**Product:** two-wheeled pet companion robot for dogs

**Who it is for**
- Owners whose dog barks or frets when left alone. The robot draws it away from barking, plays with it and rewards it with treats.
- A pet-products brand sells it under its own name and has it made under contract. It must look friendly and survive being treated as a toy.

**What it must do**
- Drive about indoors on hard floors at 0.4 m/s or more, and turn on the spot.
- Hear barking, play sounds, light up its face, notice obstacles ahead and link to a phone.
- Carry 30 g of dry treats, 5 to 8 mm across, and give out one to three at a time.
- Come upright by itself however the dog knocks it over, even when switched off.
- Let the owner refill it without tools. A nose, a paw or a fall must not open it.

**Limits**
- At most 230 mm wide and 110 mm high.
- At most 700 g.
- Takes a paw pressing down on top with 50 N.
- Two hours of play per charge, from any 5 V USB-C lead with a plug grip of up to 12.35 x 6.5 mm.
- Lives with drool, hair, crumbs and claws.
- Everything that touches treats is safe for food.
- A repairer can change the battery with a screwdriver.

**Volume and maker**
- 10,000 a year.
- The maker is a contract manufacturer of small consumer electronics with its own assembly, plastics and test lines. It buys from toolmakers, die casters, machine shops, rubber and textile converters, press shops, circuit board and battery suppliers, and printers.

# The design

**Upright with the power off**

The hardest line in the brief is the one about coming upright when switched off. It rules out a balancing robot, which lies on its face as soon as the motors stop. A low chassis with a trailing castor fails too: once on its back, it stays there. So I hang the body from the axle as a pendulum and keep it inside the circle of the tyres. Then it can swing round from any angle.

With 110 mm of height allowed I take 100 mm tyres. The tightest place is the heel: its 28 mm arc has its centre 21.7 mm from the axle, so it reaches 49.7 mm against the tyre's 50. That 0.3 mm, and almost 0.5 mm that the seat stretches the tyre by, are enough on a hard floor. On carpet the heel will rub.

A pendulum needs weight low down. The cell, 49 g at 23.5 mm below the axle, gives 0.049 x 9.81 x 0.0235 = 0.011 N m at a right angle. That is little for a body of about 0.4 kg, so I add three 4 mm steel plates on the floor, two of 38 g and one of 23 g, centred 36, 32 and 28 mm below the axle. They add 0.032 N m. I estimate the whole body's righting moment at 0.04 N m, to be confirmed on a balance.

The robot can also land on its end. A flat wheel with its outer face 68 mm from the middle would stand there until tipped about 35 degrees. I make the wheels cones that end in a small hub. On any slope of the cone the weight falls back toward the tyres. A hub cut off flat 104 mm out, about 8.7 mm in radius, could still hold the robot up: the weight hangs about 7 mm off the axle, so it would take a tilt of 1 to 9 degrees, depending on its direction, to topple it. So each hub rises 3 mm more, to a blunt point. Only the rim of the screw key's hole is left there to stand on, and at 0.95 mm in radius it can't carry a weight that hangs 7 mm to the side.

**Driving against a pendulum**

The motors push against the hanging body, so the righting moment limits traction, whatever the motors can do. Holding the swing to 30 degrees leaves 0.02 N m for both wheels. At 600 g and a 50 mm radius that is 0.02 / (0.6 x 0.05) = 0.67 m/s², enough to reach full speed in under a second. Each 12 mm gearmotor is rated at 0.03 N m and stalls at 0.12, so the controller ramps its commands. At 100 rpm the robot does 10.5 rad/s x 0.05 m = 0.52 m/s. It steers by the difference between the wheels.

A 50 N paw at the side of the crown, 48 mm from the middle, plus half the robot's weight puts 47 N on the nearer wheel. With the wheel straight on the motor shaft and the motor as far out as the body allows, the tyre would still sit about 10 mm beyond the gearbox, whose thin plates would take every knock. Instead, a turned steel stub axle runs in two 6 x 10 x 3 ball bearings in a moulded plate of glass-filled nylon. The outer bearing's centre lies 0.25 mm from the tyre's middle plane, so the axle hardly bends. The housing tube sees 47 N x 13.5 mm over 274 mm³, or 2.3 MPa. The motor only turns the axle, through its D shaft.

Each wheel is a disc and a cone in PC-ABS, with a TPE tyre trapped between them. Three screws enter from the body side, so none shows outside. Felt on the bearing tube stops 0.2 mm short of the hub and keeps hair out without dragging.

**One to three treats**

A flap would let out whatever lies behind it, and a rigid screw can wedge a hard 8 mm treat against its tube. I choose a 26 mm drum with three soft silicone vanes, which fold past a treat that sticks. The funnel falls 25 degrees to it as the body hangs. The gearmotor's 0.05 N m becomes 0.075 N m at the drum through 24 and 36 teeth, or 5.8 N at a vane's tip. One turn of the pinion moves the drum 240 degrees, two pockets, in 2 s. I expect about two large treats from that.

Store and drum form a drawer that comes right out for filling. A motor in the drawer would need a plug among the crumbs, so the motor stays in the body and the gears part as the drawer is pulled. To mesh again at any tooth, the teeth are pointed and the motor stands on a springy leaf of the frame. At the current limit the tooth force is 0.063 / 0.009 = 7 N. On the pointed flanks, at about 36 degrees, that lifts the pinion with 5 N. I estimate the leaf at 5 N/mm, so it rises 1 mm of the 1.7 mm that the teeth overlap. The margin is thin, so the leaf's stiffness has to be measured before release.

A push-to-open latch would yield to a nose. Here a tongue on the front panel drops over a square barb in the floor, and a finger lifts it through a 16 mm notch under the chin.

Hopper and lid are copolyester, the drum is silicone and its shaft stainless steel. The panel's outlet is PC-ABS and treats brush it, so I order a grade with food approval there too.

**Two shells round a frame**

At 10,000 a year the casing earns moulds. The PC-ABS shells have 2.2 mm walls and 1 degree of draft, and part along a seam that rises 10 degrees toward the face. One slide forms the drawer opening and another the openings of the face. Ribs in both shells hold the bearing plates by their edges, so a push on the crown goes into the bearings. Four 2.6 x 38 screws from below clamp shell, frame and shell together. The flat steel parts are pierced and blanked. The axles and the drum shaft are cut from hexagon bar, which gives them their drive for nothing.

**Power and wires**

One protected 18650 cell holds 3.6 V x 2.6 Ah = 9.4 Wh. At an average of 2 W that lasts 4.7 h. The USB opening is 12.8 x 7 mm, so it clears the largest plug grip by at least 0.2 mm a side. Three boards carry the control, the face sensors and the charger. Seven keyed leads join them to one another and to the cell, motors and speaker. No wire enters a wheel or the drawer.

**Putting it together**

Each wheel is built with its axle, bearings and motor as a unit. Ballast and cell go into the lower shell, then the drawer. The frame, with feed motor and two boards, drops over them, and its padded feet press the cell into its saddles. The wheel units drop in from above, followed by the main board and the leads. The face shell closes it.

**Check against the brief**

- Speed of 0.4 m/s: met, 0.52 at the motors' nominal speed, 0.48 with 0.01 N m on each wheel. Turning on the spot: met, with the wheels driven opposite ways.
- Hearing, sound, lights, obstacle sensing and phone link: fitted, to be tested.
- 30 g of treats: missed with light ones. I estimate the store at 36 ml, which needs 0.83 g/ml. At 0.5 g/ml it holds 18 g. Light treats need 60 ml, but the wheel motors lie right above the store. Would 18 g satisfy the buyer?
- One to three treats: to be tested with large ones. Small ones miss it: two treats of 8 mm take the room of 2 x (8/5)³ = 8 of 5 mm, so below 6 mm they need a second drawer, whose drum has pockets a quarter the size. How such small pockets fill and empty without jamming has to be worked out. From 6 to 7 mm, half a turn of the pinion, set from the phone, should do: it empties one pocket of the first drum, (8/6)³ = 2.4 treats if that carries one large treat's room. But a pocket has 1.8 ml and a large treat takes 0.27, so its filling has to be measured, and the pocket made smaller if it gives too many.
- Upright from any fall: met on hard floors with room to roll half a turn, about 160 mm; against a wall the body must turn both gearboxes back, which is to be tested, as is carpet, where the heel rubs.
- Refilling without tools: met, a finger frees the drawer and its lid lifts off. Resisting noses and falls: to be tested. Resisting paws: missed. I estimate 9 N to lift the catch, and a claw might find the notch. A paw's 50 N would then open it, so the notch needs a sprung shutter, to be held aside meanwhile. Its place and its spring have to be worked out, since the catch lies only 0.15 mm above the floor.
- Width and height: met, 214 and 100 mm. Mass: met, about 600 g.
- 50 N on top: the bearing tubes hold it easily, at 2.3 MPa of the nylon's 100 or so; the crown is to be tested.
- Two hours: to be tested; 4.7 if the average is 2 W. USB-C plug: met, 12.8 x 7 mm round 12.35 x 6.5. Charging from any lead: not shown, as the socket's two 5.1 kΩ CC resistors aren't in the model yet.
- Drool, hair, crumbs and claws: to be tested. With the drawer out, a slit of at least 4.4 mm stays open toward the cell, so the bay must be wiped, not rinsed. Someone will rinse it, and water can reach all three boards through the frame's openings for the wheel motors. So the boards are to be lacquered once soldered, with sockets, switch, microphone and sensors masked, and the battery pack comes in a watertight sleeve that splits if the cell vents.
- Food safety: to be tested, the panel included.
- Surviving as a toy: not shown; shells and wheels have to be worked out for drops and bites.
- Battery change with a screwdriver: met, with eight cross-head screws, but slow, since the frame lies over the cell.
- 10,000 a year: the processes suit it; not costed.

The pendulum's price is weak climbing. I expect it to take the edge of a mat at a run, not from rest.

The model below still lacks:

- the shutter and the second drawer: no release without them
- a larger store: waits for the buyer's answer
- the boards' lacquer, the panel's food grade and the USB-C socket's two CC resistors: to go into its list of parts

design.py (build123d, millimetres) builds the pieces and their assembly, and ends with product, the parts list, where each made piece names the folder of its shop programs. Its other words: bodies: what moves as one, the first standing still; joins: how the copies of a body hold; joints: a tree, each at 0 in the pose drawn; after: joints that move first; holds_by: the pair that keeps a setting, or hand, or load; stops: copies that meet at the end of a range; followers: pushed along until they touch; rolls: how it runs on the floor; cables: drawn only; order: each copy with the way it comes from, and how far; show: about six seconds of the product at work; comes_out: pulls right out; along: threaded on before the wire is fixed; pushed: stays until it is moved on; limbs: a latch, tab or flap that bends as part of its piece; yearly: how many are made in a year; spec: the ratings, loads, sizes and flows of such a product; drives: what moves each axis; tools: tool points with their payload. Part 1 of 3:

FILE: design.py
"""Two-wheeled pet companion robot: a pendulum body with a treat drawer between two cone wheels.

The pieces of the body are built about the middle of the axle, with x along it and the face toward -y.
Round pieces are built about their own z axis.
"""

import math
from functools import cache

from build123d import *


# ---- Stance
TYRE_R = 50
PITCH = 8  # the body hangs this far nose up
DRAFT, RIB_DRAFT = 1, 0.5
CUT = Mode.SUBTRACT

# ---- Skin of the body; all of it lies inside the tyres' circle, so that the body swings upright from any side
HALF_WIDTH, FACE_Y, BOTTOM_Z = 54.4, -39, -40.2
BACK_Y, BACK_R, HEEL_R, NAPE_R = 46, 100, 28, 52  # the back
FRONT_CORNER, CHIN_R = 22, 15
CREST_Y, CREST_Z, BROW_R, BEVEL = -1.5, 49.2, 46.6, 5.3
SEAM_ANGLE, SEAM_RISE, SEAM_GAP = 10, 0.8, 0.3  # the seam passes just above the axle
WALL, LIP, LIP_H, LIP_PLAY = 2.2, 1, 2, 0.1
FLOOR_Z = BOTTOM_Z + WALL
SKID_Y, SKID_Z, SKID_R, SKID_FLANK, SKID_TIP = 20, -30.2, 12.3, 3.5, 0.9
SCORE_Z, SCORE_W, SCORE_DEPTH = -27.8, 0.4, 0.2  # fine line round the lower left corner
DIMPLE_PITCH, DIMPLE_R, DIMPLE_DEPTH = 30, 5, 0.35  # three, in a row on the crown

# ---- Face
EYE_X, EYE_Z, EYE_OUTER, EYE_INNER = 29.5, 25.8, 14.4, 9.5
BROW_TURN, BROW_RISE = 7, 30  # a ring's outer end follows the brow
INLAY_PLAY, FLANGE = 0.15, 1.2
WINDOW_Z, WINDOW_W, WINDOW_H = 20.7, 3.8, 5.4
WINDOW_FLANGE, WINDOW_T, WINDOW_BOSS = 3, 1.1, 0.4
LAMP_Z, LAMP_D, MIC_Z, MIC_HOLE = 32.1, 3, 12.8, 4
LIGHT_PIPE_L, MIC_D, MIC_H, MIC_SOLDER, BOOT_SQUEEZE = 3.8, 4, 1.5, 0.2, 0.5
PANEL_X, PANEL_TOP, PANEL_CORNER, PANEL_END, PANEL_GAP = 41.2, -0.8, 8, -27, 0.3
OUTLET_W, OUTLET_H, OUTLET_Z, OUTLET_CORNER, OUTLET_BEVEL = 23.5, 10, -27.4, 2.5, 0.8

# ---- Wheels; x is the distance from the middle of the body
DISC_X, TYRE_X, CONE_X = 55.4, 60.3, 68.2
DISC_FLAT_R, RIM_R = 43.3, 47.5
TREAD_RIBS, TREAD_GROOVE, TREAD_DEPTH, TYRE_SHOULDER = 120, 1.1, 0.7, 1.2
CONE_OUTSIDE = [(RIM_R, 0), (RIM_R, 0.3), (30.3, 26.4), (27.8, 26.8), (22, 31.8), (13, 31.8), (9.3, 36.1), (0.6, 39.1)]  # r, height; the hub ends in a blunt point
CONE_INSIDE = [(0.6, 37.1), (8.4, 34.1), (12.1, 29.8), (21.3, 29.8), (26.9, 24.9), (29.1, 24.6), (41.5, 5.7)]
CONE_BLEND, HUB_HOLES, HUB_HOLE_D, HUB_HOLE_CIRCLE = 1.2, 8, 1.9, 4.5  # the middle hole passes the 1.5 key of the wheel screw
WHEEL_WALL, SEAT_R, SPIGOT_H, SPIGOT_PLAY = 2, 45.3, 2.5, 0.4
CONE_SCREWS, CONE_SCREW_CIRCLE, CONE_BOSS_X = 3, 17, 83.4
HUB_RECESS_D, HUB_D, HUB_PLAY, HUB_FLOOR, DISC_RIBS, DISC_RIB_H = 16.4, 12, 0.16, 2.4, 6, 5
TYRE_STRETCH, SEAT_KNURLS, KNURL_D = 0.5, 24, 1.6
KEEPER_X, KEEPER_D, KEEPER_BORE = 79.6, 5.9, 3.7

# ---- Wheel drive
BEARING_BORE, BEARING_D, BEARING_W = 6, 10, 3  # MR106ZZ
PLATE_X, PLATE_T, PLATE_HALF_Y, PLATE_HALF_Z = 48.5, 2.5, 15, 13.5
TUBE_D, TUBE_END_X, BEARING_PRESS = 15, 66, 0.04  # the outer bearing lies in the tyre's plane
AXLE_X, AXLE_END_X, AXLE_PLAY, AXLE_HEX = 45.8, 74, 0.02, 7
AXLE_THREAD, AXLE_PITCH, AXLE_TAPPED, TAP_DRILL, TAP_DRILL_DEPTH = 2.5, 0.45, 6.5, 2.05, 8
AXLE_CHAMFER, D_BORE_DEPTH, D_BORE_PLAY, D_BORE_MOUTH, D_PILOT_DEPTH = 0.3, 4.7, 0.1, 3.7, 6.5
CLIP_T, CLIP_GROOVE_D, CLIP_GROOVE_W, END_PLAY = 0.7, 5.7, 0.8, 0.1  # DIN 471 6 x 0.7
SHIM_D, SHIM_T, WASHER_T = 8, 0.5, 0.5  # the shim bears on the inner ring alone
FELT_BORE, FELT_T, FELT_GAP = 8.6, 1.5, 0.2  # the felt keeps hair out and doesn't touch the hub
HUB_X = TUBE_END_X + FELT_T + FELT_GAP
MOTOR_X, MOUNT_T, MOUNT_W, MOUNT_H, MOUNT_SCREW, MOUNT_PEG, PEG_D, MOUNT_CORNER = 40.2, 1.5, 18, 28.4, 10.5, 5.5, 2, 2
MOTOR_W, MOTOR_H, MOTOR_GEARS, MOTOR_CAN, MOTOR_TAGS, MOTOR_TAG_X = 12, 10, 9, 15, 3, 4  # N20 gearmotor
SHAFT_D, SHAFT_FLAT, SHAFT_L, MOTOR_BOSS, MOTOR_SCREWS = 3, 2.5, 10, 4, 9
SLOT_RIB_X, SLOT_RIB_Y, SLOT_RIB_Z, SLOT_RIB_T, SLOT_PLAY = 44.5, 12.5, 8.5, 1.7, 0.15  # ribs in which the shells hold the side plates
RIB = 1.3

# ---- Thread-forming screws and their bosses
BIG_PILOT, BIG_CLEAR, BIG_BOSS, WELL_D, WELL_WALL = 2.1, 2.9, 5.5, 5.4, 1.2  # 2.6 mm
SMALL_PILOT, SMALL_CLEAR, SMALL_BOSS = 1.8, 2.4, 4.8  # 2.2 mm
TOWERS = [(s * x, y) for x, y in ((46.1, -25.5), (44, 24)) for s in (-1, 1)]
WEB_W, WEB_TURN = 4, 32
SHELL_SEAT_Z, PILLAR_TOP, PILLAR_D, PILLAR_SPIGOT = -8.3, 22.5, 5.8, 5.2
FRONT_PILOT, REAR_PILOT, RING_PILOT, PANEL_PILOT = 16.5, 15, 10, 5.2  # depths

# ---- Treat drawer
HOPPER_X, HOPPER_FRONT, HOPPER_BACK, HOPPER_BOTTOM, RIM_Z = 34.2, -32.2, 15, -35.1, -7.2
HOPPER_WALL, HOPPER_CORNER, FUNNEL_SLOPE, FUNNEL_Y = 1.5, 2.5, 25, -13.5  # the funnel's slope is from the level, as the body hangs
CHAMBER_X, THROAT_Y, THROAT_BEVEL, THROAT_SWEEP, LEFT_WALL_END, CHEEK_H = 8.4, -15.1, 2.1, 2.5, -21, 8.5  # the throat's sides end apart, so that no two treats arch
SILL_Y, CHUTE_SLOPE, MOUTH_R, MOUTH_TOP = -35.7, 27, 10, -16
DRUM_Y, DRUM_Z, DRUM_R, DRUM_W, DRUM_PLAY = -17.3, -20.5, 13, 12.6, 0.3
CHANNEL_X, TROUGH_R = DRUM_W / 2 + DRUM_PLAY, DRUM_R + DRUM_PLAY
VANES, VANE_ROOT, VANE_TIP, VANE_CORNER, DRUM_HUB_D, DRUM_PARK = 3, 2.9, 1.9, 1.2, 6, 211
JOURNAL_D, JOURNAL_PLAY, NECK_D, NECK_W, DRUM_HEX, HEX_PRESS = 6.4, 0.2, 2.8, 3.6, 3, 0.08
EAR_X, EAR_Z, EAR_T, EAR_H, EAR_EDGE = 36.5, -9.1, 1.8, 6, 3.7
FINGER_X, FINGER_T, FINGER_Y, FINGER_H = 38.7, 1.3, (-28.2, -24.6), 7
APRON_X, APRON_Z, APRON_BOTTOM, APRON_PILOT, APRON_PAD = 29, -29.5, -33.6, 1, 9  # the panel's lower screws
RUNNER_Z, RUNNER_FRONT, RUNNER_BACK, RAIL_PLAY, GUIDE_PLAY, GUIDE_H, DRAWER_TRAVEL = -37, -25.5, 9, 0.03, 0.25, 1.7, 56
MODULE, GEAR_TEETH, PINION_TEETH, BACKLASH, GEAR_X, GEAR_W = 0.75, 36, 24, 0.15, 34.7, 3.5
TOOTH_ROOT, TOOTH_KNEE, TOOTH_TIP, TOOTH_LAND = 1.4, 0.4, 1.15, 0.06  # heights in modules; the land in mm
GEAR_HUB, GEAR_CAP, PINION_HUB, PINION_HUB_D, INDEX_CIRCLE, INDEX_D = 3.5, 1.2, 1.2, 5.2, 5.7, 2.2
MESH_ANGLE, GEAR_CENTRES = 87, MODULE * (GEAR_TEETH + PINION_TEETH) / 2
PINION_Y = DRUM_Y + GEAR_CENTRES * math.cos(math.radians(MESH_ANGLE))
PINION_Z = DRUM_Z + GEAR_CENTRES * math.sin(math.radians(MESH_ANGLE))
FEED_MOTOR_X, FEED_WALL = 28, 1.6

# ---- The drawer's catch: a tongue of the panel drops over a square barb of the floor, and a finger lifts it with 9 N
CATCH_W, CATCH_Z, CATCH_ROOT_T, CATCH_TIP_T, CATCH_TIP, CATCH_PLAY, CATCH_LIFT = 14, -37.85, 1.65, 1.3, 3.5, 0.15, 4  # the lift in degrees
BARB_W, BARB_Y, BARB_L, BARB_H, BARB_TOP = 6.4, 0, 4.5, 1.7, 1
GRIP_Y, GRIP_H, NOTCH_W, NOTCH_END = -21, 1.9, 16, -7

# ---- Frame, ballast and cell
DECK_Z, DECK_T = -5.3, 1.8
DECK_TOP, DECK_EDGE = DECK_Z + DECK_T, PLATE_X - 0.1  # its edges take the side plates' inward thrust
DECK_HALF = [(0, -34.5), (37, -34.5), (43, -32), (46.5, -28), (46.5, -20), (DECK_EDGE, -16), (DECK_EDGE, -10), (38, -10), (38, -7.5), (11.5, -7.5),
             (11.5, 7.5), (38, 7.5), (38, 10), (DECK_EDGE, 10), (DECK_EDGE, 16), (44, 21), (44, 27), (34, 27), (34, 31.5), (24.5, 31.5), (24.5, 36),
             (17.5, 36), (17.5, 19), (0, 19)]
CROSS_RIBS, LONG_RIB_X, DECK_RIB_H = [(42, -31.2), (44, 17.2)], 9.5, 2.5  # a cross rib is (half length, y)
STOP_X, STOP_T, STOP_H = 24, 1.5, 10.3
POST_W, POST_DEPTH, POST_CORE, POST_HEAD = 4.3, 5.6, 2.2, 2.6
FEED_WALL_Y, FEED_WALL_HEAD, FEED_CHEEK, FEED_CHEEK_T = 7.7, 3.3, 7, 1.4
LEAF_ROOT, LEAF_SLOT, LEAF_WINDOW, LEAF_LIFT = 12.5, 1.1, (10, 8), 4.1  # the feed motor's leaf, with the deck about 5 N/mm at the pinion; the lift in degrees
LEAF_RIB_H = 4
BALLAST_HALF = [(0, 5), (8.5, 5), (8.5, -2), (20, -10.5), (20, -22), (31.3, -22), (31.3, 11.2), (0, 11.2)]
TOP_BALLAST_HALF = [(0, 2.2), (13, 2.2), (27, -7), (31.3, -7), *BALLAST_HALF[-2:]]
BALLAST_T, BALLAST_PLATES, BALLAST_CORNER, BALLAST_SCREWS, BALLAST_HOLE = 4, 2, 2, [(-23.5, 3.5), (23.5, 3.5)], 5
BALLAST_H = (BALLAST_PLATES + 1) * BALLAST_T
BULKHEAD_Y, BULKHEAD_TOP, SADDLE_X = 11.5, -20, 27.2
CELL_D, CELL_L, CELL_Y, CELL_Z = 18.5, 69, 22.5, -23.5  # protected 18650
FOOT_X, FOOT_Z, FOOT_W, PAD_T, PAD_W, PAD_CORNER = 29.5, -12.9, 8, 2, 7.5, 1
SPEAKER_Y, SPEAKER_Z, SPEAKER_D, SPEAKER_H, SPEAKER_RIM, SPEAKER_CARD, SPEAKER_SHEET = 12, 33.8, 28, 5, 2, 0.6, 0.5
SPEAKER_TRAY, SPEAKER_FLOOR, SPEAKER_CUP, SPEAKER_VENT = 2.6, 22, 13.5, 2.2
SPEAKER_RIM_H = SPEAKER_CARD + SPEAKER_SHEET
GASKET_T, GASKET_GAP, GASKET_BORE = 1, 0.7, 24
RING_T, RING_BORE, RING_D, RING_SCREW, RING_EAR = 0.8, 24, 30, 19, 3.2
GRILLE_D, GRILLE_PITCH, GRILLE_R = 2.3, 3.6, 11
PORT_W, PORT_H, PORT_Z, PORT_CORNER = 12.8, 7, -7.2, 1.5  # clears the grip of a USB-C plug
PLUG_SQUEEZE, PLUG_BEAD, TETHER_X, TETHER_W, TETHER_T, ANCHOR_H = 0.15, 0.45, -12, 4, 1.8, 8
SWITCH_X, SWITCH_Y, SWITCH_MID, SWITCH_TRAVEL, SWITCH_SLOT = 13, 39.7, 2.2, 2, (5, 2.5)

# ---- Boards and their JST PH sockets, each (pins, x, y, turn)
BOARD_T, BOARD_CORNER = 1.6, 1
SOCKET_PITCH, SOCKET_H, PLUG_TOP, SOCKET_OFFSET, SOCKET_HOLE = 2, 6, 8, -0.55, 0.75
MAIN_Z, LEAD_NOTCH_X = 16.3, 35  # the motors' leads are laid into a notch in each side
MAIN_HALF = [(0, -24), (13, -24), (13, -31.5), (28, -31.5), (28, -24), (38, -24), (43.5, -19), (43.5, -9), (LEAD_NOTCH_X, -9), (LEAD_NOTCH_X, 4),
             (43.5, 4), (43.5, 16), (39, 21.5), (13, 21.5), (13, 33.8), (0, 33.8)]
MAIN_SCREWS = [(s * x, y) for x, y in ((20, -27.8), (34, 12)) for s in (-1, 1)]
MAIN_SOCKETS = {"left": (2, -29.5, 1, -90), "right": (2, 29.5, 1, 90), "feed": (2, -29.5, -6.5, -90), "speaker": (2, 29.5, -6.5, 90),
                "power": (6, 21.5, 17, 0), "face": (8, 0, -14, 0)}
INDEX_AT, INDEX_PINS = (GEAR_X + GEAR_W / 2 - 0.5, round(PINION_Y, 1)), (10, 2.54)  # ITR9608; off centre, as the lifted pinion leans inward
FACE_BOARD_Y = -32.5  # its back; the board's y is the body's z. The distance sensors lie 0.4 behind their windows.
LAMP_Y = FACE_BOARD_Y + 0.3  # the status lamp shines up from behind the board's top edge
FACE_HALF = [(0, 7), (38, 7), (38, 24), (33, 29.5), (0, 29.5)]
FACE_SCREWS, FACE_SOCKET, MIC_PINS = [(-10, 11), (10, 11)], (8, 0, 22, 180), 1.7
PORT_BOARD_Z = -10.4
PORT_HALF = [(0, 20), (24.4, 20), (24.4, 39), (18, 41.7), (0, 41.7)]
PORT_SCREWS, USB_Y = [(-21, 32.5), (21, 32.5)], 39.4
PORT_SOCKETS = {"cell": (5, -10, 24, 0), "power": (6, 9.5, 24, 0)}
SWITCH_PINS = [(-4.1, 1.5), (-2, 0.9), (0, 0.9), (2, 0.9), (4.1, 1.5)]  # x, hole

SEAM = Plane.XY.rotated((-SEAM_ANGLE, 0, 0)).offset(SEAM_RISE)
BASE, TOP = (Align.CENTER, Align.CENTER, Align.MIN), (Align.CENTER, Align.CENTER, Align.MAX)


# ---------------------------------------------------------------- sketch planes and small features

def up(z):
    return Plane.XY.offset(z)


def down(z):
    return Plane((0, 0, z), x_dir=(-1, 0, 0), z_dir=(0, 0, -1))


def forward(y):
    return Plane.XZ.offset(-y)


def rearward(y):
    return Plane((0, y, 0), x_dir=(-1, 0, 0), z_dir=(0, 1, 0))


def rightward(x):
    return Plane.YZ.offset(x)


def tan(degrees):
    return math.tan(math.radians(degrees))


def pair(x, *rest):
    """A place and its mirror image."""
    return [(-x, *rest), (x, *rest)]


def whole(half):
    """The corners of a symmetric outline, from those of its right half."""
    return half[1:-1] + [(-x, y) for x, y in half[-2:0:-1]]


def span(u0, u1, v0, v1, radius=0, mode=Mode.ADD):
    """A rectangle between limits, in the open sketch."""
    with Locations(((u0 + u1) / 2, (v0 + v1) / 2)):
        RectangleRounded(u1 - u0, v1 - v0, radius, mode=mode) if radius else Rectangle(u1 - u0, v1 - v0, mode=mode)


def rounds(plane, places, d, length, taper=0, mode=Mode.ADD):
    """Bosses or holes on a plane of the open part, d across at the plane and narrowing by taper."""
    with Locations(*[plane * Pos(*place) for place in places]):
        if taper:
            Cone(d / 2, d / 2 - length * tan(taper), length, align=BASE, mode=mode)
        else:
            Cylinder(d / 2, length, align=BASE, mode=mode)


def turned(profile, mode=Mode.ADD):
    """Revolves (r, z) corners about z, in the open part."""
    with BuildSketch(Plane.XZ) as section:
        Polygon(*profile, align=None)
    revolve(section.sketch, Axis.Z, mode=mode)


def hexagon(across_flats):
    RegularPolygon(across_flats / 2, 6, major_radius=False)


def d_section(play):
    """The gearmotor's D shaft, with its flat toward +y."""
    with BuildSketch() as section:
        Circle((SHAFT_D + play) / 2)
        span(-SHAFT_D, SHAFT_D, SHAFT_FLAT - (SHAFT_D - play) / 2, SHAFT_D, mode=CUT)
    return section.sketch


def spur(teeth, phase):
    """Involute wheel, 20 degrees pressure angle, pointed above the knee so that it slides into mesh; the first tooth stands at phase."""
    pitch_r = MODULE * teeth / 2
    base_r = pitch_r * math.cos(math.radians(20))
    root_r, knee_r, tip_r = (pitch_r + MODULE * height for height in (-TOOTH_ROOT, TOOTH_KNEE, TOOTH_TIP))

    def involute(r):
        angle = math.acos(min(base_r / r, 1))
        return math.tan(angle) - angle

    def point(r, tooth, side):
        half = TOOTH_LAND / 2 / r if r == tip_r else (math.pi * MODULE - BACKLASH) / (4 * pitch_r) + involute(pitch_r) - involute(r)
        angle = math.radians(phase) + 2 * math.pi * tooth / teeth + side * half
        return r * math.cos(angle), r * math.sin(angle)

    with BuildSketch() as wheel:
        with BuildLine():
            for k in range(teeth):
                ThreePointArc(*[point(r, k, -1) for r in (base_r, pitch_r, knee_r)])
                Polyline(point(knee_r, k, -1), point(tip_r, k, -1), point(tip_r, k, 1), point(knee_r, k, 1))
                ThreePointArc(*[point(r, k, 1) for r in (knee_r, pitch_r, base_r)])
                Polyline(point(base_r, k, 1), point(root_r, k, 1), point(root_r, k + 1, -1), point(base_r, k + 1, -1))
        make_face()
    return wheel.sketch


# ---------------------------------------------------------------- the skin, from which shells and inlays are cut

def plan(inset, rear_corners=True):
    """The body's outline from above, at the seam."""
    x, r = HALF_WIDTH - inset, BACK_R - inset
    y = BACK_Y - BACK_R + math.sqrt(r * r - x * x)
    with BuildSketch() as outline:
        with BuildLine():
            Polyline((-x, y), (-x, FACE_Y + inset), (x, FACE_Y + inset), (x, y))
            ThreePointArc((x, y), (0, BACK_Y - inset), (-x, y))
        make_face()
        if rear_corners:
            fillet(outline.vertices().group_by(Axis.Y)[-1], CHIN_R - inset)
        fillet(outline.vertices().group_by(Axis.Y)[0], FRONT_CORNER - inset)
    return outline.sketch


OVERRUN = 12  # each half is drawn this far past the axle, then cut at the seam
SEAM_SHIFT = FACE_Y * tan(SEAM_ANGLE) * tan(DRAFT)  # brings the two drafted halves flush along the slanted seam


@cache
def head(inset):
    """The upper half of the body as one solid, inset from its outside."""
    with BuildPart() as half:
        with BuildSketch(up(-OVERRUN)):
            with Locations((0, SEAM_SHIFT)):
                add(plan(inset - OVERRUN * tan(DRAFT)))
        extrude(amount=CREST_Z + 2 * OVERRUN, taper=DRAFT)
        with BuildSketch(Plane.YZ):
            with BuildLine():
                brow = CenterArc((CREST_Y, CREST_Z - BROW_R), BROW_R - inset, 90, 80)
                nape = CenterArc((CREST_Y, CREST_Z - NAPE_R), NAPE_R - inset, 90, -80)
                Polyline(brow @ 1, (-60, -2 * OVERRUN), (60, -2 * OVERRUN), nape @ 1)
            make_face()
        extrude(amount=HALF_WIDTH + 5, both=True, mode=Mode.INTERSECT)
        brow, nape = half.faces().filter_by(GeomType.CYLINDER)
        chamfer([e for e in brow.edges() + nape.edges() if not (e in brow.edges() and e in nape.edges())], BEVEL - inset / 4)
    return half.part


@cache
def belly(inset):
    """The lower half of the body as one solid, inset from its outside."""
    with BuildPart() as half:
        with BuildSketch(down(OVERRUN)):
            with Locations((0, -SEAM_SHIFT)):
                add(plan(inset - OVERRUN * tan(DRAFT), rear_corners=False))
        extrude(amount=OVERRUN - BOTTOM_Z - inset, taper=DRAFT)
        fillet(half.edges().group_by(Axis.Z)[0].sort_by(Axis.Y)[-1], HEEL_R - inset)
        fillet(half.edges().group_by(Axis.Z)[0].sort_by(Axis.Y)[0], CHIN_R - inset)  # runs on round the sides and up the rear corners
    return half.part


def lip_room(play):
    """All that lies inside the lower shell's lip, up to the lip's top."""
    with BuildPart() as room:
        extrude(plan(WALL - LIP - play), amount=OVERRUN - 1, both=True)
        split(bisect_by=SEAM.offset(LIP_H), keep=Keep.BOTTOM)
        split(bisect_by=SEAM.offset(-1), keep=Keep.TOP)
    return room.part


def rim_notches(way):
    """Notches for the side plates' tubes, the USB port, its plug's tether and the switch, open upward (1) or downward (-1)."""
    reach = 6
    with BuildPart() as notches:
        for x in (-HALF_WIDTH - 1, PLATE_X + PLATE_T):
            with BuildSketch(rightward(x)):
                with Locations((0, way * reach)):
                    SlotCenterToCenter(2 * reach, TUBE_D + 2 * SLOT_PLAY, rotation=90)
            extrude(amount=HALF_WIDTH + 1 - PLATE_X - PLATE_T)
        with BuildSketch(forward(BACK_Y + 1)):
            with Locations((0, PORT_Z + way * reach / 2)):
                RectangleRounded(PORT_W, PORT_H + reach, PORT_CORNER)
            with Locations((SWITCH_X, PORT_BOARD_Z + BOARD_T + SWITCH_MID + way * reach / 2)):
                RectangleRounded(SWITCH_SLOT[0], SWITCH_SLOT[1] + reach, 0.5)
            with Locations((TETHER_X, PORT_Z + way * reach / 2)):
                RectangleRounded(TETHER_W + 0.1, TETHER_T + reach, 0.2)
        extrude(amount=WALL + 3)
    return notches.part


def slot_ribs(plane, height):
    """Four ribs on the side walls, rising from the plane; their slots take the edges of the side plates."""
    t = SLOT_RIB_T + 2 * height * tan(RIB_DRAFT)
    with BuildPart() as ribs:
        with BuildSketch(plane):
            with GridLocations(SLOT_RIB_X + HALF_WIDTH, 2 * SLOT_RIB_Y, 2, 2):
                Rectangle(HALF_WIDTH - SLOT_RIB_X + t - SLOT_RIB_T, t)
        extrude(amount=height, taper=RIB_DRAFT)
        slot_end = plane.origin.Z / abs(plane.origin.Z) * PLATE_HALF_Z
        with BuildSketch(plane.offset(abs(plane.origin.Z - slot_end))):
            with Locations(*pair(PLATE_X + PLATE_T / 2, 0)):
                Rectangle(PLATE_T + SLOT_PLAY, 2 * PLATE_HALF_Y + 2)
        extrude(amount=PLATE_HALF_Z, taper=-RIB_DRAFT, mode=CUT)
    return ribs.part


def eye_arc(side, outer, inner, short=0):
    """A prism through the face in the shape of the left (-1) or right (1) eye ring."""
    far = EYE_OUTER + 5
    with BuildPart() as prism:
        with BuildSketch(forward(FACE_Y + 14)):
            with Locations((side * EYE_X, EYE_Z - short)):
                corners = [(-far, -far), (far, -far), (far, (far - BROW_TURN) * tan(BROW_RISE)), (BROW_TURN, 0), (-far, 0)]
                Polygon(*[(side * x, z) for x, z in corners[::side]], align=None)
            with Locations((side * EYE_X, EYE_Z)):
                Circle(outer, mode=Mode.INTERSECT)
                Circle(inner, mode=CUT)
        extrude(amount=30)
    return prism.part


def face_openings():
    """Eye rings, sensor windows, microphone port and status lamp, as prisms through the face."""
    with BuildPart() as prisms:
        for side in (-1, 1):
            add(eye_arc(side, EYE_OUTER + INLAY_PLAY, EYE_INNER - INLAY_PLAY, INLAY_PLAY))
        with BuildSketch(forward(FACE_Y + 7)):
            with Locations(*pair(EYE_X, WINDOW_Z)):
                RectangleRounded(WINDOW_W, WINDOW_H, 0.6)
            with Locations((0, MIC_Z)):
                Circle(MIC_HOLE / 2)
            with Locations((0, LAMP_Z)):
                Circle(LAMP_D / 2 + 0.025)
        extrude(amount=23)
    return prisms.part


def panel_prism(gap):
    with BuildPart() as prism:
        with BuildSketch(forward(PANEL_END + gap)):
            span(-PANEL_X - gap, PANEL_X + gap, BOTTOM_Z - PANEL_CORNER - 2, PANEL_TOP + gap, PANEL_CORNER + gap)
        extrude(amount=30)
    return prism.part


def score_line():
    with BuildPart() as line:
        with BuildSketch(forward(FACE_Y + 15)):
            span(-HALF_WIDTH, -PANEL_X, SCORE_Z - SCORE_W / 2, SCORE_Z + SCORE_W / 2)
        extrude(amount=33)
        add(belly(SCORE_DEPTH), mode=CUT)
    return line.part


def face_at(z):
    """y of the flat part of the face at a height."""
    return FACE_Y + abs(z + FACE_Y * tan(SEAM_ANGLE)) * tan(DRAFT)


# ---------------------------------------------------------------- shells and inlays

def make_face_shell():
    roof = CREST_Z + 1
    with BuildPart() as inside:
        tall = roof - PILLAR_TOP
        rounds(up(PILLAR_TOP), TOWERS, BIG_BOSS, tall, -RIB_DRAFT)
        with BuildSketch(up(PILLAR_TOP)):  # webs tie the front towers to the wall
            for x, y in TOWERS[:2]:
                with Locations(Location((x, y), math.copysign(90 - WEB_TURN, x))):
                    Rectangle(WEB_W, BIG_BOSS, align=(Align.CENTER, Align.MAX))
        extrude(amount=tall, taper=-RIB_DRAFT)
        add(slot_ribs(down(roof), roof - SLOT_RIB_Z))
        rounds(up(SPEAKER_Z + GASKET_GAP), [(0, SPEAKER_Y)], SPEAKER_D + 0.2, roof - SPEAKER_Z, -RIB_DRAFT)  # speaker seat
        rounds(up(SPEAKER_Z), [(0, SPEAKER_Y)], SPEAKER_D - 2.6, roof, RIB_DRAFT, CUT)
        rounds(up(SPEAKER_Z - SPEAKER_RIM_H), pair(RING_SCREW, SPEAKER_Y), SMALL_BOSS, roof - SPEAKER_Z, -RIB_DRAFT)
        add(head(WALL / 2), mode=Mode.INTERSECT)
    with BuildPart() as shell:
        add(head(0))
        add(head(WALL), mode=CUT)
        split(bisect_by=SEAM.offset(SEAM_GAP / 2), keep=Keep.TOP)
        add(lip_room(LIP_PLAY), mode=CUT)
        add(rim_notches(-1), mode=CUT)
        add(face_openings(), mode=CUT)
        add(inside.part)
        for places, depth in ((TOWERS[:2], FRONT_PILOT), (TOWERS[2:], REAR_PILOT)):
            rounds(up(PILLAR_TOP), places, BIG_PILOT + 0.1, depth, RIB_DRAFT, CUT)
        rounds(up(SPEAKER_Z - SPEAKER_RIM_H), pair(RING_SCREW, SPEAKER_Y), SMALL_PILOT + 0.05, RING_PILOT, RIB_DRAFT, CUT)
        grid = [((i + j / 2) * GRILLE_PITCH, j * GRILLE_PITCH * math.sqrt(3) / 2) for i in range(-5, 6) for j in range(-5, 6)]
        rounds(up(SPEAKER_Z), [(x, SPEAKER_Y + y) for x, y in grid if math.hypot(x, y) < GRILLE_R], GRILLE_D, roof - SPEAKER_Z, mode=CUT)
        crown = Pos(0, CREST_Y, CREST_Z - BROW_R) * Rot(PITCH, 0, 0) * Pos(0, 0, BROW_R + DIMPLE_R - DIMPLE_DEPTH)
        with Locations(crown), GridLocations(DIMPLE_PITCH, 0, 3, 1):
            Sphere(DIMPLE_R, rotation=(0, 90, 0), mode=CUT)
    return shell.part


def skid():
    """The keel under the heel."""
    with BuildPart() as keel:
        turned([(0, -SKID_FLANK), (SKID_R - SKID_FLANK, -SKID_FLANK), (SKID_R, 0), (SKID_R - SKID_FLANK, SKID_FLANK), (0, SKID_FLANK)])
        fillet(keel.edges().sort_by(SortBy.LENGTH)[-1], SKID_TIP)
    return Plane((0, SKID_Y, SKID_Z), x_dir=(0, 0, 1), z_dir=(1, 0, 0)) * keel.part


RUNNER_X = HOPPER_X - (RIM_Z - RUNNER_Z) * tan(RIB_DRAFT)  # the outer edge of the drawer's runners


def make_lower_shell():
    with BuildPart() as inside:
        add(slot_ribs(up(BOTTOM_Z), -BOTTOM_Z - SLOT_RIB_Z))
        rounds(down(DECK_Z), TOWERS, WELL_D + 2 * WELL_WALL, DECK_Z - BOTTOM_Z, -RIB_DRAFT)
        rails = (RUNNER_X - RIB - 0.6, RUNNER_X + GUIDE_PLAY), (RUNNER_X + GUIDE_PLAY, RUNNER_X + GUIDE_PLAY + RIB)
        for (x0, x1), front, top in zip(rails, (PANEL_END + 1, RUNNER_FRONT + 2), (RUNNER_Z - RAIL_PLAY, RUNNER_Z + GUIDE_H)):  # the drawer's rails and guides
            with BuildSketch(down(top)):
                span(x0, x1, front, BULKHEAD_Y + 0.5)
                mirror(about=Plane.YZ)
            extrude(amount=top - FLOOR_Z + 1)
        with BuildSketch(Plane.YZ):  # the barb
            Polygon((BARB_Y, FLOOR_Z - 1), (BARB_Y, FLOOR_Z + BARB_H), (BARB_Y - BARB_TOP, FLOOR_Z + BARB_H), (BARB_Y - BARB_L, FLOOR_Z),
                    (BARB_Y - BARB_L, FLOOR_Z - 1), align=None)
        extrude(amount=BARB_W / 2, both=True)
        with BuildSketch(up(FLOOR_Z - 1)):  # the bulkhead keeps crumbs, damp and claws from the cell
            span(-HALF_WIDTH, HALF_WIDTH, BULKHEAD_Y, BULKHEAD_Y + RIB + 0.3)
        extrude(amount=BULKHEAD_TOP - FLOOR_Z + 1, taper=RIB_DRAFT)
        with BuildSketch(up(FLOOR_Z - 1)):  # the cell's saddles
            with Locations(*pair(SADDLE_X, (BULKHEAD_Y + 0.5 + BACK_Y) / 2)):
                Rectangle(RIB + 0.3, BACK_Y - BULKHEAD_Y - 0.5)
        extrude(amount=CELL_Z - 3 - FLOOR_Z + 1, taper=RIB_DRAFT)
        rounds(rightward(-CELL_L / 2), [(CELL_Y, CELL_Z)], CELL_D, CELL_L, mode=CUT)
        with BuildSketch(up(BOTTOM_Z)):  # end stops of the cell
            with Locations(*pair(CELL_L / 2 + 1.1, (BULKHEAD_Y + 0.5 + BACK_Y) / 2)):
                Rectangle(RIB + 0.3, BACK_Y - BULKHEAD_Y - 0.5)
        extrude(amount=CELL_Z - 1 - BOTTOM_Z, taper=RIB_DRAFT)
        rounds(up(FLOOR_Z - 1), BALLAST_SCREWS, SMALL_BOSS, BALLAST_H + 0.8, DRAFT)
        add(belly(WALL / 2), mode=Mode.INTERSECT)
    with BuildPart() as shell:
        add(belly(0))
        add(skid())
        split(bisect_by=SEAM.offset(-SEAM_GAP / 2), keep=Keep.BOTTOM)
        add(lip_room(0))
        add(belly(WALL), mode=CUT)
        add(rim_notches(1), mode=CUT)
        add(score_line(), mode=CUT)
        add(panel_prism(PANEL_GAP), mode=CUT)
        with BuildSketch(up(BOTTOM_Z - 1)):  # a finger reaches the catch through this notch, and crumbs fall out of it
            span(-NOTCH_W / 2, NOTCH_W / 2, PANEL_END - NOTCH_W / 2, NOTCH_END, NOTCH_W / 3)
        extrude(amount=WALL + 2, mode=CUT)
        add(inside.part)
        rounds(down(SHELL_SEAT_Z), TOWERS, WELL_D, SHELL_SEAT_Z - BOTTOM_Z + 1, -RIB_DRAFT, CUT)  # screw wells
        rounds(up(SHELL_SEAT_Z), TOWERS, BIG_CLEAR, DECK_Z - SHELL_SEAT_Z, mode=CUT)
        rounds(down(DECK_Z), TOWERS, PILLAR_SPIGOT + 0.3, 1, 5, CUT)
        rounds(up(FLOOR_Z - 1), BALLAST_SCREWS, SMALL_PILOT - 0.1, BALLAST_H + 1, -RIB_DRAFT, CUT)
    return shell.part


PANEL_SCREWS = [(HOPPER_FRONT, pair(EAR_X, EAR_Z)), (HOPPER_FRONT + APRON_PILOT, pair(APRON_X, APRON_Z))]  # y of the bosses' ends, and their places
CATCH_ROOT = PANEL_END - 3
CATCH_TOP = Plane((0, CATCH_ROOT, CATCH_Z + CATCH_ROOT_T), z_dir=(0, CATCH_ROOT_T - CATCH_TIP_T, CATCH_TIP - CATCH_ROOT))


def catch_eye():
    """The hole in the catch that takes the barb."""
    with BuildPart() as eye:
        with BuildSketch(up(CATCH_Z - 1)):
            span(-BARB_W / 2 - 0.4, BARB_W / 2 + 0.4, BARB_Y - BARB_L - 0.4, BARB_Y + CATCH_PLAY, 0.4)
        extrude(amount=CATCH_ROOT_T + 2)
    return eye.part


def make_front_panel():
    with BuildPart() as inside:
        for y, places in PANEL_SCREWS:
            rounds(forward(y), places, SMALL_BOSS, 10, -RIB_DRAFT)
        add(belly(WALL / 2), mode=Mode.INTERSECT)
    with BuildPart() as catch:
        with BuildSketch(up(CATCH_Z)) as tongue:
            span(-CATCH_W / 2, CATCH_W / 2, CATCH_ROOT, CATCH_TIP)
            fillet(tongue.vertices().group_by(Axis.Y)[-1], 1.5)
        extrude(amount=CATCH_ROOT_T)
        split(bisect_by=CATCH_TOP, keep=Keep.BOTTOM)
        split(bisect_by=Plane((0, CATCH_TIP - 1, CATCH_Z), z_dir=(0, -tan(25), 1)))  # lead-in
        with BuildSketch(down(CATCH_Z)):  # the finger that lifts the catch pulls the drawer by this rib
            span(1 - CATCH_W / 2, CATCH_W / 2 - 1, GRIP_Y - RIB, GRIP_Y, 0.5)
        extrude(amount=GRIP_H, taper=DRAFT)
        add(catch_eye(), mode=CUT)
    with BuildPart() as panel:
        add(belly(0))
        add(panel_prism(0), mode=Mode.INTERSECT)
        with BuildSketch(forward(PANEL_END - 2)):
            with Locations((0, OUTLET_Z)):
                RectangleRounded(OUTLET_W, OUTLET_H, OUTLET_CORNER)
        extrude(amount=20, mode=CUT)
        chamfer([e for e in panel.edges(Select.LAST) if e.bounding_box().max.Y < FACE_Y + 3], OUTLET_BEVEL)
        add(belly(WALL), mode=CUT)
        add(inside.part)
        add(catch.part)
        for y, places in PANEL_SCREWS:
            rounds(forward(y), places, SMALL_PILOT + 0.05, PANEL_PILOT, RIB_DRAFT, CUT)
    return panel.part


def make_right_eye_ring():
    with BuildPart() as flange:  # glued behind the face
        add(eye_arc(1, EYE_OUTER + FLANGE, EYE_INNER, 2 * INLAY_PLAY))
        add(head(WALL), mode=Mode.INTERSECT)
    with BuildPart() as ring:
        add(eye_arc(1, EYE_OUTER, EYE_INNER, 2 * INLAY_PLAY))
        add(head(0), mode=Mode.INTERSECT)
        add(flange.part)
        add(head(WALL + FLANGE), mode=CUT)
    return ring.part


def make_left_eye_ring():
    with BuildPart() as ring:
        add(make_right_eye_ring())
        mirror(about=Plane.YZ, mode=Mode.REPLACE)
    return ring.part


def make_eye_window():
    """Infrared-passing window, flat on both sides; its flange lies on z = 0, against the inside of the face."""
    with BuildPart() as window:
        with BuildSketch():
            RectangleRounded(WINDOW_W - INLAY_PLAY, WINDOW_H - INLAY_PLAY, 0.55)
        extrude(amount=WINDOW_BOSS)
        with BuildSketch():
            span(-WINDOW_FLANGE, WINDOW_FLANGE, -WINDOW_H / 2 - 0.4, WINDOW_H / 2 + 1.2, 0.8)
        extrude(amount=-WINDOW_T)
    return window.part


def make_light_pipe():
    """Its mitred end, about z = 0, turns the light of a lamp below it forward."""
    with BuildPart() as pipe:
        rounds(up(-LAMP_D), [(0, 0)], LAMP_D, LIGHT_PIPE_L + LAMP_D)
        split(bisect_by=Plane((0, 0, 0), z_dir=(0, -1, 1)))
    return pipe.part


def make_microphone_boot():
    """Stands on the face board, grips the capsule's can, and presses on the face round the port"""
    length, can, grip = FACE_BOARD_Y - BOARD_T - face_at(MIC_Z) - WALL + BOOT_SQUEEZE, MIC_SOLDER + MIC_H, MIC_D / 2 - 0.15
    with BuildPart() as boot:
        turned([(grip + 0.5, 0), (3.4, 0), (3.4, can + 0.3), (2.8, length), (MIC_HOLE / 2 + 0.1, length), (grip, can), (grip, can / 2)])
    return boot.part


def make_port_plug():
    """Closes the USB port; its tether ends in an anchor that the shells shut in. Its flange lies on z = 0"""
    neck, strap = WALL + 0.25, WALL + 1
    with BuildPart() as plug:
        with BuildSketch():
            RectangleRounded(PORT_W + 2.4, PORT_H + 2.4, PORT_CORNER + 1.2)
            span(TETHER_X - 3, PORT_W / 2 + 3, -2.5, 2.5, 1.5)  # tether and pull tab
        extrude(amount=1)
        with BuildSketch():
            RectangleRounded(PORT_W + 2 * PLUG_SQUEEZE, PORT_H + 2 * PLUG_SQUEEZE, PORT_CORNER + PLUG_SQUEEZE)
        extrude(amount=-neck)
        with BuildSketch(down(-neck)):  # the bead that catches behind the wall
            RectangleRounded(PORT_W + 2 * PLUG_BEAD, PORT_H + 2 * PLUG_BEAD, PORT_CORNER + PLUG_BEAD)
        extrude(amount=0.9, taper=35)
        with BuildSketch(down(0)):
            RectangleRounded(PORT_W - 2.4, PORT_H - 2.4, 0.6)
        extrude(amount=neck + 1, mode=CUT)
        with BuildSketch(rightward(TETHER_X)):
            span(-TETHER_T / 2, TETHER_T / 2, -strap, 0)
            span(-ANCHOR_H / 2, ANCHOR_H / 2, -strap - 1, -strap, 0.3)
        extrude(amount=TETHER_W / 2, both=True)
    return plug.part


# ---------------------------------------------------------------- wheels

def on_circle(radius, count, start=90):
    return [(radius * math.cos(a), radius * math.sin(a)) for a in (math.radians(start + 360 * k / count) for k in range(count))]


CONE_BOSSES = on_circle(CONE_SCREW_CIRCLE, CONE_SCREWS)


def make_wheel_disc():
    """Inner half of a wheel; z = 0 is the face toward the body."""
    w, groove, top = WHEEL_WALL, TYRE_X - DISC_X, CONE_X - DISC_X
    hub, nose, boss = HUB_X - DISC_X, AXLE_END_X + HUB_FLOOR - DISC_X, CONE_BOSS_X - DISC_X
    recess = HUB_RECESS_D / 2
    with BuildPart() as disc:
        turned([(recess + 0.5, 0), (DISC_FLAT_R, 0), (RIM_R, groove - 0.5), (RIM_R, groove), (SEAT_R + 0.1, groove), (SEAT_R - 0.05, top),
                (SEAT_R - w + 0.1, top), (SEAT_R - w - 0.1, w + 1.2), (SEAT_R - w - 1.3, w), (recess + w + 0.2, w), (recess + w - 0.05, hub + w),
                (HUB_D / 2 + 0.1, hub + w), (HUB_D / 2 - 0.1, nose), (0, nose), (0, hub), (recess, hub), (recess + 0.15, 0.5)])
        corners = disc.edges().filter_by(GeomType.CIRCLE).filter_by_position(Axis.Z, w, hub + w)
        fillet([e for e in corners if HUB_D / 2 < e.radius < HUB_RECESS_D], 0.6)
        with BuildSketch(up(w - 0.5)):
            with PolarLocations((recess + SEAT_R) / 2, DISC_RIBS, 90):
                Rectangle(SEAT_R - recess - w, RIB)
        extrude(amount=DISC_RIB_H + 0.5, taper=RIB_DRAFT)
        rounds(down(boss + 1), CONE_BOSSES, WELL_D + 2 * WELL_WALL, boss, -RIB_DRAFT)
        rounds(down(boss - w), CONE_BOSSES, WELL_D, boss, -RIB_DRAFT, CUT)
        rounds(up(boss), CONE_BOSSES, BIG_BOSS + 0.25, 1, -8, CUT)  # centres and clocks the cone
        rounds(up(0), CONE_BOSSES, BIG_CLEAR, boss, mode=CUT)
        rounds(up(groove), on_circle(SEAT_R - 0.3, SEAT_KNURLS, 180 / SEAT_KNURLS), KNURL_D, top - groove - 1, 2)  # they bite into the tyre
        with BuildSketch(up(hub)):  # the screw clamps this socket's floor to the end of the stub axle
            hexagon(AXLE_HEX + HUB_PLAY)
        extrude(amount=AXLE_END_X - HUB_X, taper=RIB_DRAFT, mode=CUT)
        rounds(up(hub), [(0, 0)], AXLE_HEX + 1.6, 0.8, 45, CUT)
        rounds(down(nose), [(0, 0)], AXLE_THREAD + 0.3, HUB_FLOOR, mode=CUT)
    return disc.part


def make_wheel_cone():
    """Outer half of a wheel; z = 0 is its rim, against the tyre."""
    spigot, boss = SEAT_R - WHEEL_WALL - SPIGOT_PLAY, CONE_BOSS_X - CONE_X
    with BuildPart() as cone:
        turned(CONE_OUTSIDE + CONE_INSIDE + [(spigot - 1.25, -SPIGOT_H), (spigot - 0.35, -SPIGOT_H), (spigot - 0.05, 0.6 - SPIGOT_H),
                                             (spigot, 0), (spigot + 0.05, 2), (spigot + 0.9, 2), (spigot + 1.7, 0)])
        fillet(cone.edges().filter_by(GeomType.CIRCLE).filter_by_position(Axis.Z, boss, CONE_OUTSIDE[-2][1]), CONE_BLEND)
        tall = CONE_INSIDE[2][1] - boss
        rounds(up(boss), CONE_BOSSES, BIG_BOSS, tall + 0.5, -RIB_DRAFT)
        rounds(up(boss), CONE_BOSSES, BIG_PILOT + 0.1, tall + 0.3, RIB_DRAFT, CUT)
        keeper = up(KEEPER_X - CONE_X)  # this tube leads the key to the wheel screw and keeps the screw in the wheel
        rounds(keeper, [(0, 0)], KEEPER_D, CONE_INSIDE[0][1] - keeper.origin.Z + 0.5, -RIB_DRAFT)
        rounds(keeper, [(0, 0)], KEEPER_BORE, CONE_INSIDE[0][1] - keeper.origin.Z, RIB_DRAFT, CUT)
        through = CONE_OUTSIDE[-1][1] - CONE_INSIDE[1][1] + 1
        rounds(up(CONE_INSIDE[1][1]), [(0, 0), *on_circle(HUB_HOLE_CIRCLE, HUB_HOLES)], HUB_HOLE_D, through, mode=CUT)
    return cone.part


def make_tyre():
    """Its bore is drawn as moulded, smaller than the seat."""
    width, bore = CONE_X - TYRE_X, SEAT_R - TYRE_STRETCH
    with BuildPart() as tyre:
        turned([(bore, 0), (RIM_R + 0.3, 0), (TYRE_R, TYRE_SHOULDER), (TYRE_R, width - TYRE_SHOULDER), (RIM_R + 0.3, width), (bore, width)])
        with BuildSketch():
            with PolarLocations(TYRE_R, TREAD_RIBS, 180 / TREAD_RIBS):
                Trapezoid(TREAD_GROOVE + 0.5, 2 * TREAD_DEPTH, 72, rotation=90)
        extrude(amount=width, mode=CUT)
    return tyre.part


# ---------------------------------------------------------------- wheel drive

MOUNT_SCREWS = [(0, -MOUNT_SCREW), (0, MOUNT_SCREW)]
MOUNT_PEGS = [(-MOUNT_PEG, -MOUNT_SCREW), (MOUNT_PEG, MOUNT_SCREW)]
JOURNAL_L, AXLE_L = TUBE_END_X - AXLE_X, AXLE_END_X - AXLE_X
CLIP_X = PLATE_X - END_PLAY - SHIM_T - CLIP_T
GROOVE_Z = CLIP_X - AXLE_X


def make_side_plate():
    """Bearing housing; the axle's hexagon and circlip shut both bearings in against its shoulder. z = 0 is the plate's inner face."""
    length, standoff, seat = TUBE_END_X - PLATE_X, PLATE_X - MOTOR_X - MOUNT_T, (BEARING_D - BEARING_PRESS) / 2
    with BuildPart() as plate:
        with BuildSketch():
            RectangleRounded(2 * PLATE_HALF_Y, 2 * PLATE_HALF_Z, 1)
        extrude(amount=PLATE_T)
        rounds(up(PLATE_T), [(0, 0)], TUBE_D + 0.1, length - PLATE_T, RIB_DRAFT)
        turned([(0, 0), (seat + 0.3, 0), (seat, 0.3), (seat, BEARING_W), (4.4, BEARING_W), (4.55, length - BEARING_W), (seat, length - BEARING_W),
                (seat, length - 0.3), (seat + 0.3, length), (0, length)], CUT)
        rounds(up(-standoff), MOUNT_SCREWS, SMALL_BOSS, standoff, -RIB_DRAFT)
        rounds(up(-standoff), MOUNT_PEGS, PEG_D + 1, standoff, -RIB_DRAFT)
        rounds(up(-standoff - MOUNT_T), MOUNT_PEGS, PEG_D - 0.4, MOUNT_T, -2)  # loose, so that the shaft centres the motor
        rounds(up(-standoff), MOUNT_SCREWS, SMALL_PILOT, standoff + PLATE_T, mode=CUT)
    return plate.part


MOUNT_HOLES = [(MOTOR_BOSS + 0.2, [(0, 0)]), (SMALL_CLEAR, MOUNT_SCREWS), (1.8, pair(MOTOR_SCREWS / 2, 0)), (PEG_D, MOUNT_PEGS)]


def make_motor_plate():
    """Takes the face of an N20 gearmotor: two M1.6 screws, 9 apart."""
    with BuildPart() as plate:
        with BuildSketch():
            RectangleRounded(MOUNT_W, MOUNT_H, MOUNT_CORNER)
        extrude(amount=MOUNT_T)
        for d, places in MOUNT_HOLES:
            rounds(up(0), places, d, MOUNT_T, mode=CUT)
    return plate.part


D_PILOT_Y = (SHAFT_FLAT - SHAFT_D) / 2  # the D is drilled off centre; the hole's end takes the broach's chips


def make_stub_axle():
    """Hexagon bar with a turned journal; z = 0 is the end that takes the motor's D shaft."""
    r, c, clip, flat = (BEARING_BORE - AXLE_PLAY) / 2, AXLE_CHAMFER, CLIP_GROOVE_D / 2, AXLE_HEX / 2
    with BuildPart() as axle:
        turned([(0, D_BORE_MOUTH / 2), (D_BORE_MOUTH / 2, 0), (r - c, 0), (r, c), (r, GROOVE_Z), (clip, GROOVE_Z), (clip, GROOVE_Z + CLIP_GROOVE_W),
                (r, GROOVE_Z + CLIP_GROOVE_W), (r, JOURNAL_L), (0, JOURNAL_L)])
        with BuildSketch(up(JOURNAL_L)):
            hexagon(AXLE_HEX)
        extrude(amount=AXLE_L - JOURNAL_L)
        turned([(flat - c, AXLE_L), (flat + 1, AXLE_L - 1 - c), (flat + 1, AXLE_L)], CUT)
        extrude(d_section(D_BORE_PLAY), amount=D_BORE_DEPTH, mode=CUT)
        rounds(up(0), [(0, D_PILOT_Y)], SHAFT_FLAT, D_PILOT_DEPTH, mode=CUT)
        with Locations((0, D_PILOT_Y, D_PILOT_DEPTH)):
            Cone(SHAFT_FLAT / 2, 0, 0.3 * SHAFT_FLAT, align=BASE, mode=CUT)
        turned([(0, AXLE_L), (0, AXLE_L - TAP_DRILL_DEPTH - 0.3 * TAP_DRILL), (TAP_DRILL / 2, AXLE_L - TAP_DRILL_DEPTH), (TAP_DRILL / 2, AXLE_L - AXLE_TAPPED),
                (AXLE_THREAD / 2, AXLE_L - AXLE_TAPPED), (AXLE_THREAD / 2, AXLE_L)], CUT)
    return axle.part


def make_felt_washer():
    with BuildPart() as washer:
        with BuildSketch():
            Circle(TUBE_D / 2)
            Circle(FELT_BORE / 2, mode=CUT)
        extrude(amount=FELT_T)
    return washer.part


# ---------------------------------------------------------------- treat drawer

RAMP_ANGLE = FUNNEL_SLOPE + PITCH
RAMP_FOOT = Vector(0, DRUM_Y, DRUM_Z) + Vector(0, 0, -TROUGH_R).rotate(Axis.X, RAMP_ANGLE)  # the funnel's rear meets the trough without a step
FUNNEL_Z = RAMP_FOOT.Z - (RAMP_FOOT.Y - FUNNEL_Y) * tan(RAMP_ANGLE)
# The funnel's floor is six planes that all fall to the drum; a bearing is the way in which one rises, from the rear round to the right.
FUNNEL = [Plane((math.copysign(CHANNEL_X, bearing), FUNNEL_Y, FUNNEL_Z),
                z_dir=Vector(0, 0, 1).rotate(Axis.X, FUNNEL_SLOPE).rotate(Axis.Z, -bearing).rotate(Axis.X, PITCH)) for bearing in (0, 45, -45, 90, -90, -135)]
SILL = Plane((0, SILL_Y, OUTLET_Z - OUTLET_H / 2), x_dir=(1, 0, 0), z_dir=(0, -tan(CHUTE_SLOPE), 1))
NECK_X = DRUM_W / 2 + DRUM_PLAY / 2
# The drum's shaft lies in two open bearings, each (x, width): one at its neck, one at the gear's hub.
SHAFT_SLOTS = [(CHAMBER_X - HOPPER_WALL / 2, NECK_D + JOURNAL_PLAY), (HOPPER_X - HOPPER_WALL / 2, JOURNAL_D + JOURNAL_PLAY)]


def store_plan(inset):
    """The store from above. The drum's shaft runs outside it, through the corner that is left open at the right front."""
    with BuildSketch() as outline:
        Polygon((-HOPPER_X, HOPPER_FRONT), (CHAMBER_X, HOPPER_FRONT), (CHAMBER_X, THROAT_Y - THROAT_BEVEL), (CHAMBER_X + THROAT_BEVEL, THROAT_Y),
                (HOPPER_X, THROAT_Y + THROAT_SWEEP), (HOPPER_X, HOPPER_BACK), (-HOPPER_X, HOPPER_BACK), align=None)
        fillet(outline.vertices().group_by(Axis.Y)[-1], HOPPER_CORNER)
        if inset:
            offset(amount=-inset, kind=Kind.INTERSECTION)
    return outline.sketch


@cache
def tub(inset):
    """The store as one solid, inset from its outside."""
    with BuildPart() as solid:
        extrude(up(RIM_Z) * store_plan(inset), amount=RIM_Z - HOPPER_BOTTOM - inset, dir=(0, 0, -1), taper=RIB_DRAFT)
        for slope in FUNNEL:
            split(bisect_by=slope.offset(inset - HOPPER_WALL))
    return solid.part

def channel():
    """The treats' way: down the ramp, ahead of a vane through the drum's trough, over its crest and down the round chute."""
    with BuildPart() as way:
        with BuildSketch(Plane.YZ):
            with Locations((DRUM_Y, DRUM_Z)):
                Circle(TROUGH_R)
            Polygon((DRUM_Y - TROUGH_R, DRUM_Z), (RAMP_FOOT.Y, RAMP_FOOT.Z), (RAMP_FOOT.Y, 0), (DRUM_Y - TROUGH_R + (DRUM_Z * tan(RIB_DRAFT)), 0), align=None)
        extrude(amount=CHAMBER_X, both=True)
        with BuildSketch(Plane(SILL.origin, x_dir=(1, 0, 0), z_dir=-SILL.y_dir)):
            with Locations((0, MOUTH_R)):
                Circle(MOUTH_R)
            span(-MOUTH_R, MOUTH_R, 0, MOUTH_R * 2 - 9, mode=Mode.INTERSECT)
        extrude(amount=-12)
        with BuildSketch(forward(DRUM_Y)):
            span(-CHAMBER_X, CHAMBER_X, DRUM_Z - 4, MOUTH_TOP)
        extrude(amount=DRUM_Y - HOPPER_FRONT + 1)
        with BuildSketch(Plane.XZ):
            Polygon(*whole([(0, HOPPER_BOTTOM), (CHANNEL_X, HOPPER_BOTTOM), (CHANNEL_X - HOPPER_BOTTOM * tan(RIB_DRAFT), 0), (0, 0)]), align=None)
        extrude(amount=50, both=True, mode=Mode.INTERSECT)
    return way.part


def u_slot(u, v, width):
    """A slot with a round floor about (u, v), open at the hopper's rim, in the open sketch."""
    rise = RIM_Z + 1 - v
    with Locations((u, v)):
        Circle(width / 2)
        Polygon(*whole([(0, 0), (width / 2, 0), (width / 2 + rise * tan(DRAFT), rise), (0, rise)]), align=None)


def hopper_slots():
    """Open bearings for the drum's shaft, and slots for the panel's upper screws."""
    with BuildPart() as slots:
        for x, width in SHAFT_SLOTS:
            with BuildSketch(rightward(x)):
                u_slot(DRUM_Y, DRUM_Z, width)
            extrude(amount=HOPPER_WALL + 1.2, both=True)
        with BuildSketch(forward(HOPPER_FRONT + EAR_T + 0.5)):
            for x, z in pair(EAR_X, EAR_Z):
                u_slot(x, z, SMALL_CLEAR)
        extrude(amount=EAR_T + 1)
    return slots.part


def apron_holes():
    """Holes for the panel's lower screws, with pilots for their bosses."""
    with BuildPart() as holes:
        rounds(rearward(HOPPER_FRONT - 1), pair(APRON_X, APRON_Z), SMALL_BOSS + 0.2, APRON_PILOT + 1)
        rounds(rearward(HOPPER_FRONT), pair(APRON_X, APRON_Z), SMALL_CLEAR, APRON_PILOT + EAR_T + 0.5)
    return holes.part


def spout():
    """A collar that meets the panel all round the outlet, so that nothing gets between them into the body."""
    with BuildPart() as bore:
        with BuildSketch(forward(HOPPER_FRONT + 0.3)):
            span(-OUTLET_W / 2, OUTLET_W / 2, APRON_BOTTOM - OUTLET_CORNER, MOUTH_TOP, OUTLET_CORNER)
        extrude(amount=8, taper=-DRAFT)
        split(bisect_by=SILL)
    with BuildPart() as collar:
        with BuildSketch(forward(HOPPER_FRONT + 0.3)):
            span(-OUTLET_W / 2 - HOPPER_WALL, OUTLET_W / 2 + HOPPER_WALL, APRON_BOTTOM, MOUTH_TOP + HOPPER_WALL, 1)
        extrude(amount=8, taper=DRAFT)
        add(belly(WALL + 0.1), mode=Mode.INTERSECT)
        add(bore.part, mode=CUT)
    return collar.part


def make_hopper():
    drop = RIM_Z - RUNNER_Z
    with BuildPart() as walls:  # front and sides go on below the funnel, as an apron for the panel and as runners
        with BuildSketch(down(RIM_Z)):
            span(-HOPPER_X, HOPPER_X, HOPPER_FRONT, RUNNER_BACK)
        extrude(amount=drop, taper=RIB_DRAFT)
        with BuildSketch(up(RUNNER_Z)):
            span(RIB - RUNNER_X, RUNNER_X - RIB, HOPPER_FRONT + HOPPER_WALL, HOPPER_BACK)
            with Locations(*pair(APRON_X, HOPPER_FRONT)):
                Rectangle(APRON_PAD, 2 * (APRON_PILOT + EAR_T - 0.1), mode=CUT)
        extrude(amount=drop, taper=RIB_DRAFT, mode=CUT)
    with BuildPart() as trough:
        with BuildSketch(Plane.YZ):
            with Locations((DRUM_Y, DRUM_Z)):
                Circle(TROUGH_R + HOPPER_WALL)
            span(HOPPER_FRONT + 1, DRUM_Y, OUTLET_Z - OUTLET_H / 2 + 0.7, DRUM_Z)
            span(HOPPER_FRONT + 1, 0, HOPPER_BOTTOM, DRUM_Z, mode=Mode.INTERSECT)
        extrude(amount=CHAMBER_X, both=True)
        with BuildSketch(down(RIM_Z)):
            span(-CHAMBER_X, CHAMBER_X, HOPPER_FRONT, 0)
        extrude(amount=drop, taper=RIB_DRAFT, mode=Mode.INTERSECT)
    with BuildPart() as store:
        add(tub(HOPPER_WALL))
        with BuildSketch(up(HOPPER_BOTTOM)):  # the drum's chamber
            span(-CHAMBER_X, CHAMBER_X, HOPPER_FRONT, LEFT_WALL_END)
            span(0.5 - CHANNEL_X, CHAMBER_X, HOPPER_FRONT, DRUM_Y)
        extrude(amount=RIM_Z - HOPPER_BOTTOM + 1, taper=RIB_DRAFT, mode=CUT)
    with BuildPart() as crest:  # cored from below
        with BuildSketch(up(RUNNER_Z)):
            span(HOPPER_WALL - CHANNEL_X, CHANNEL_X - HOPPER_WALL, HOPPER_FRONT + EAR_T, DRUM_Y - TROUGH_R / 4)
        extrude(amount=DRUM_Z - RUNNER_Z, taper=DRAFT)
        split(bisect_by=SILL.offset(-HOPPER_WALL), keep=Keep.BOTTOM)
        rounds(rightward(-CHAMBER_X), [(DRUM_Y, DRUM_Z)], 2 * (TROUGH_R + EAR_T), 2 * CHAMBER_X, mode=CUT)
    with BuildPart() as hopper:
        add([tub(0), walls.part, trough.part])
        split(bisect_by=Plane((0, RUNNER_FRONT, RUNNER_Z), z_dir=(0, APRON_BOTTOM - RUNNER_Z, RUNNER_FRONT - HOPPER_FRONT)))  # clears the chin
        add(spout())
        with BuildSketch(down(RIM_Z)):  # ears for the panel
            span(-EAR_X - EAR_EDGE, EAR_X + EAR_EDGE, HOPPER_FRONT, HOPPER_FRONT + EAR_T)
        extrude(amount=EAR_H, taper=RIB_DRAFT)
        for room in (store.part, crest.part, channel(), hopper_slots(), apron_holes()):
            add(room, mode=CUT)
    return hopper.part
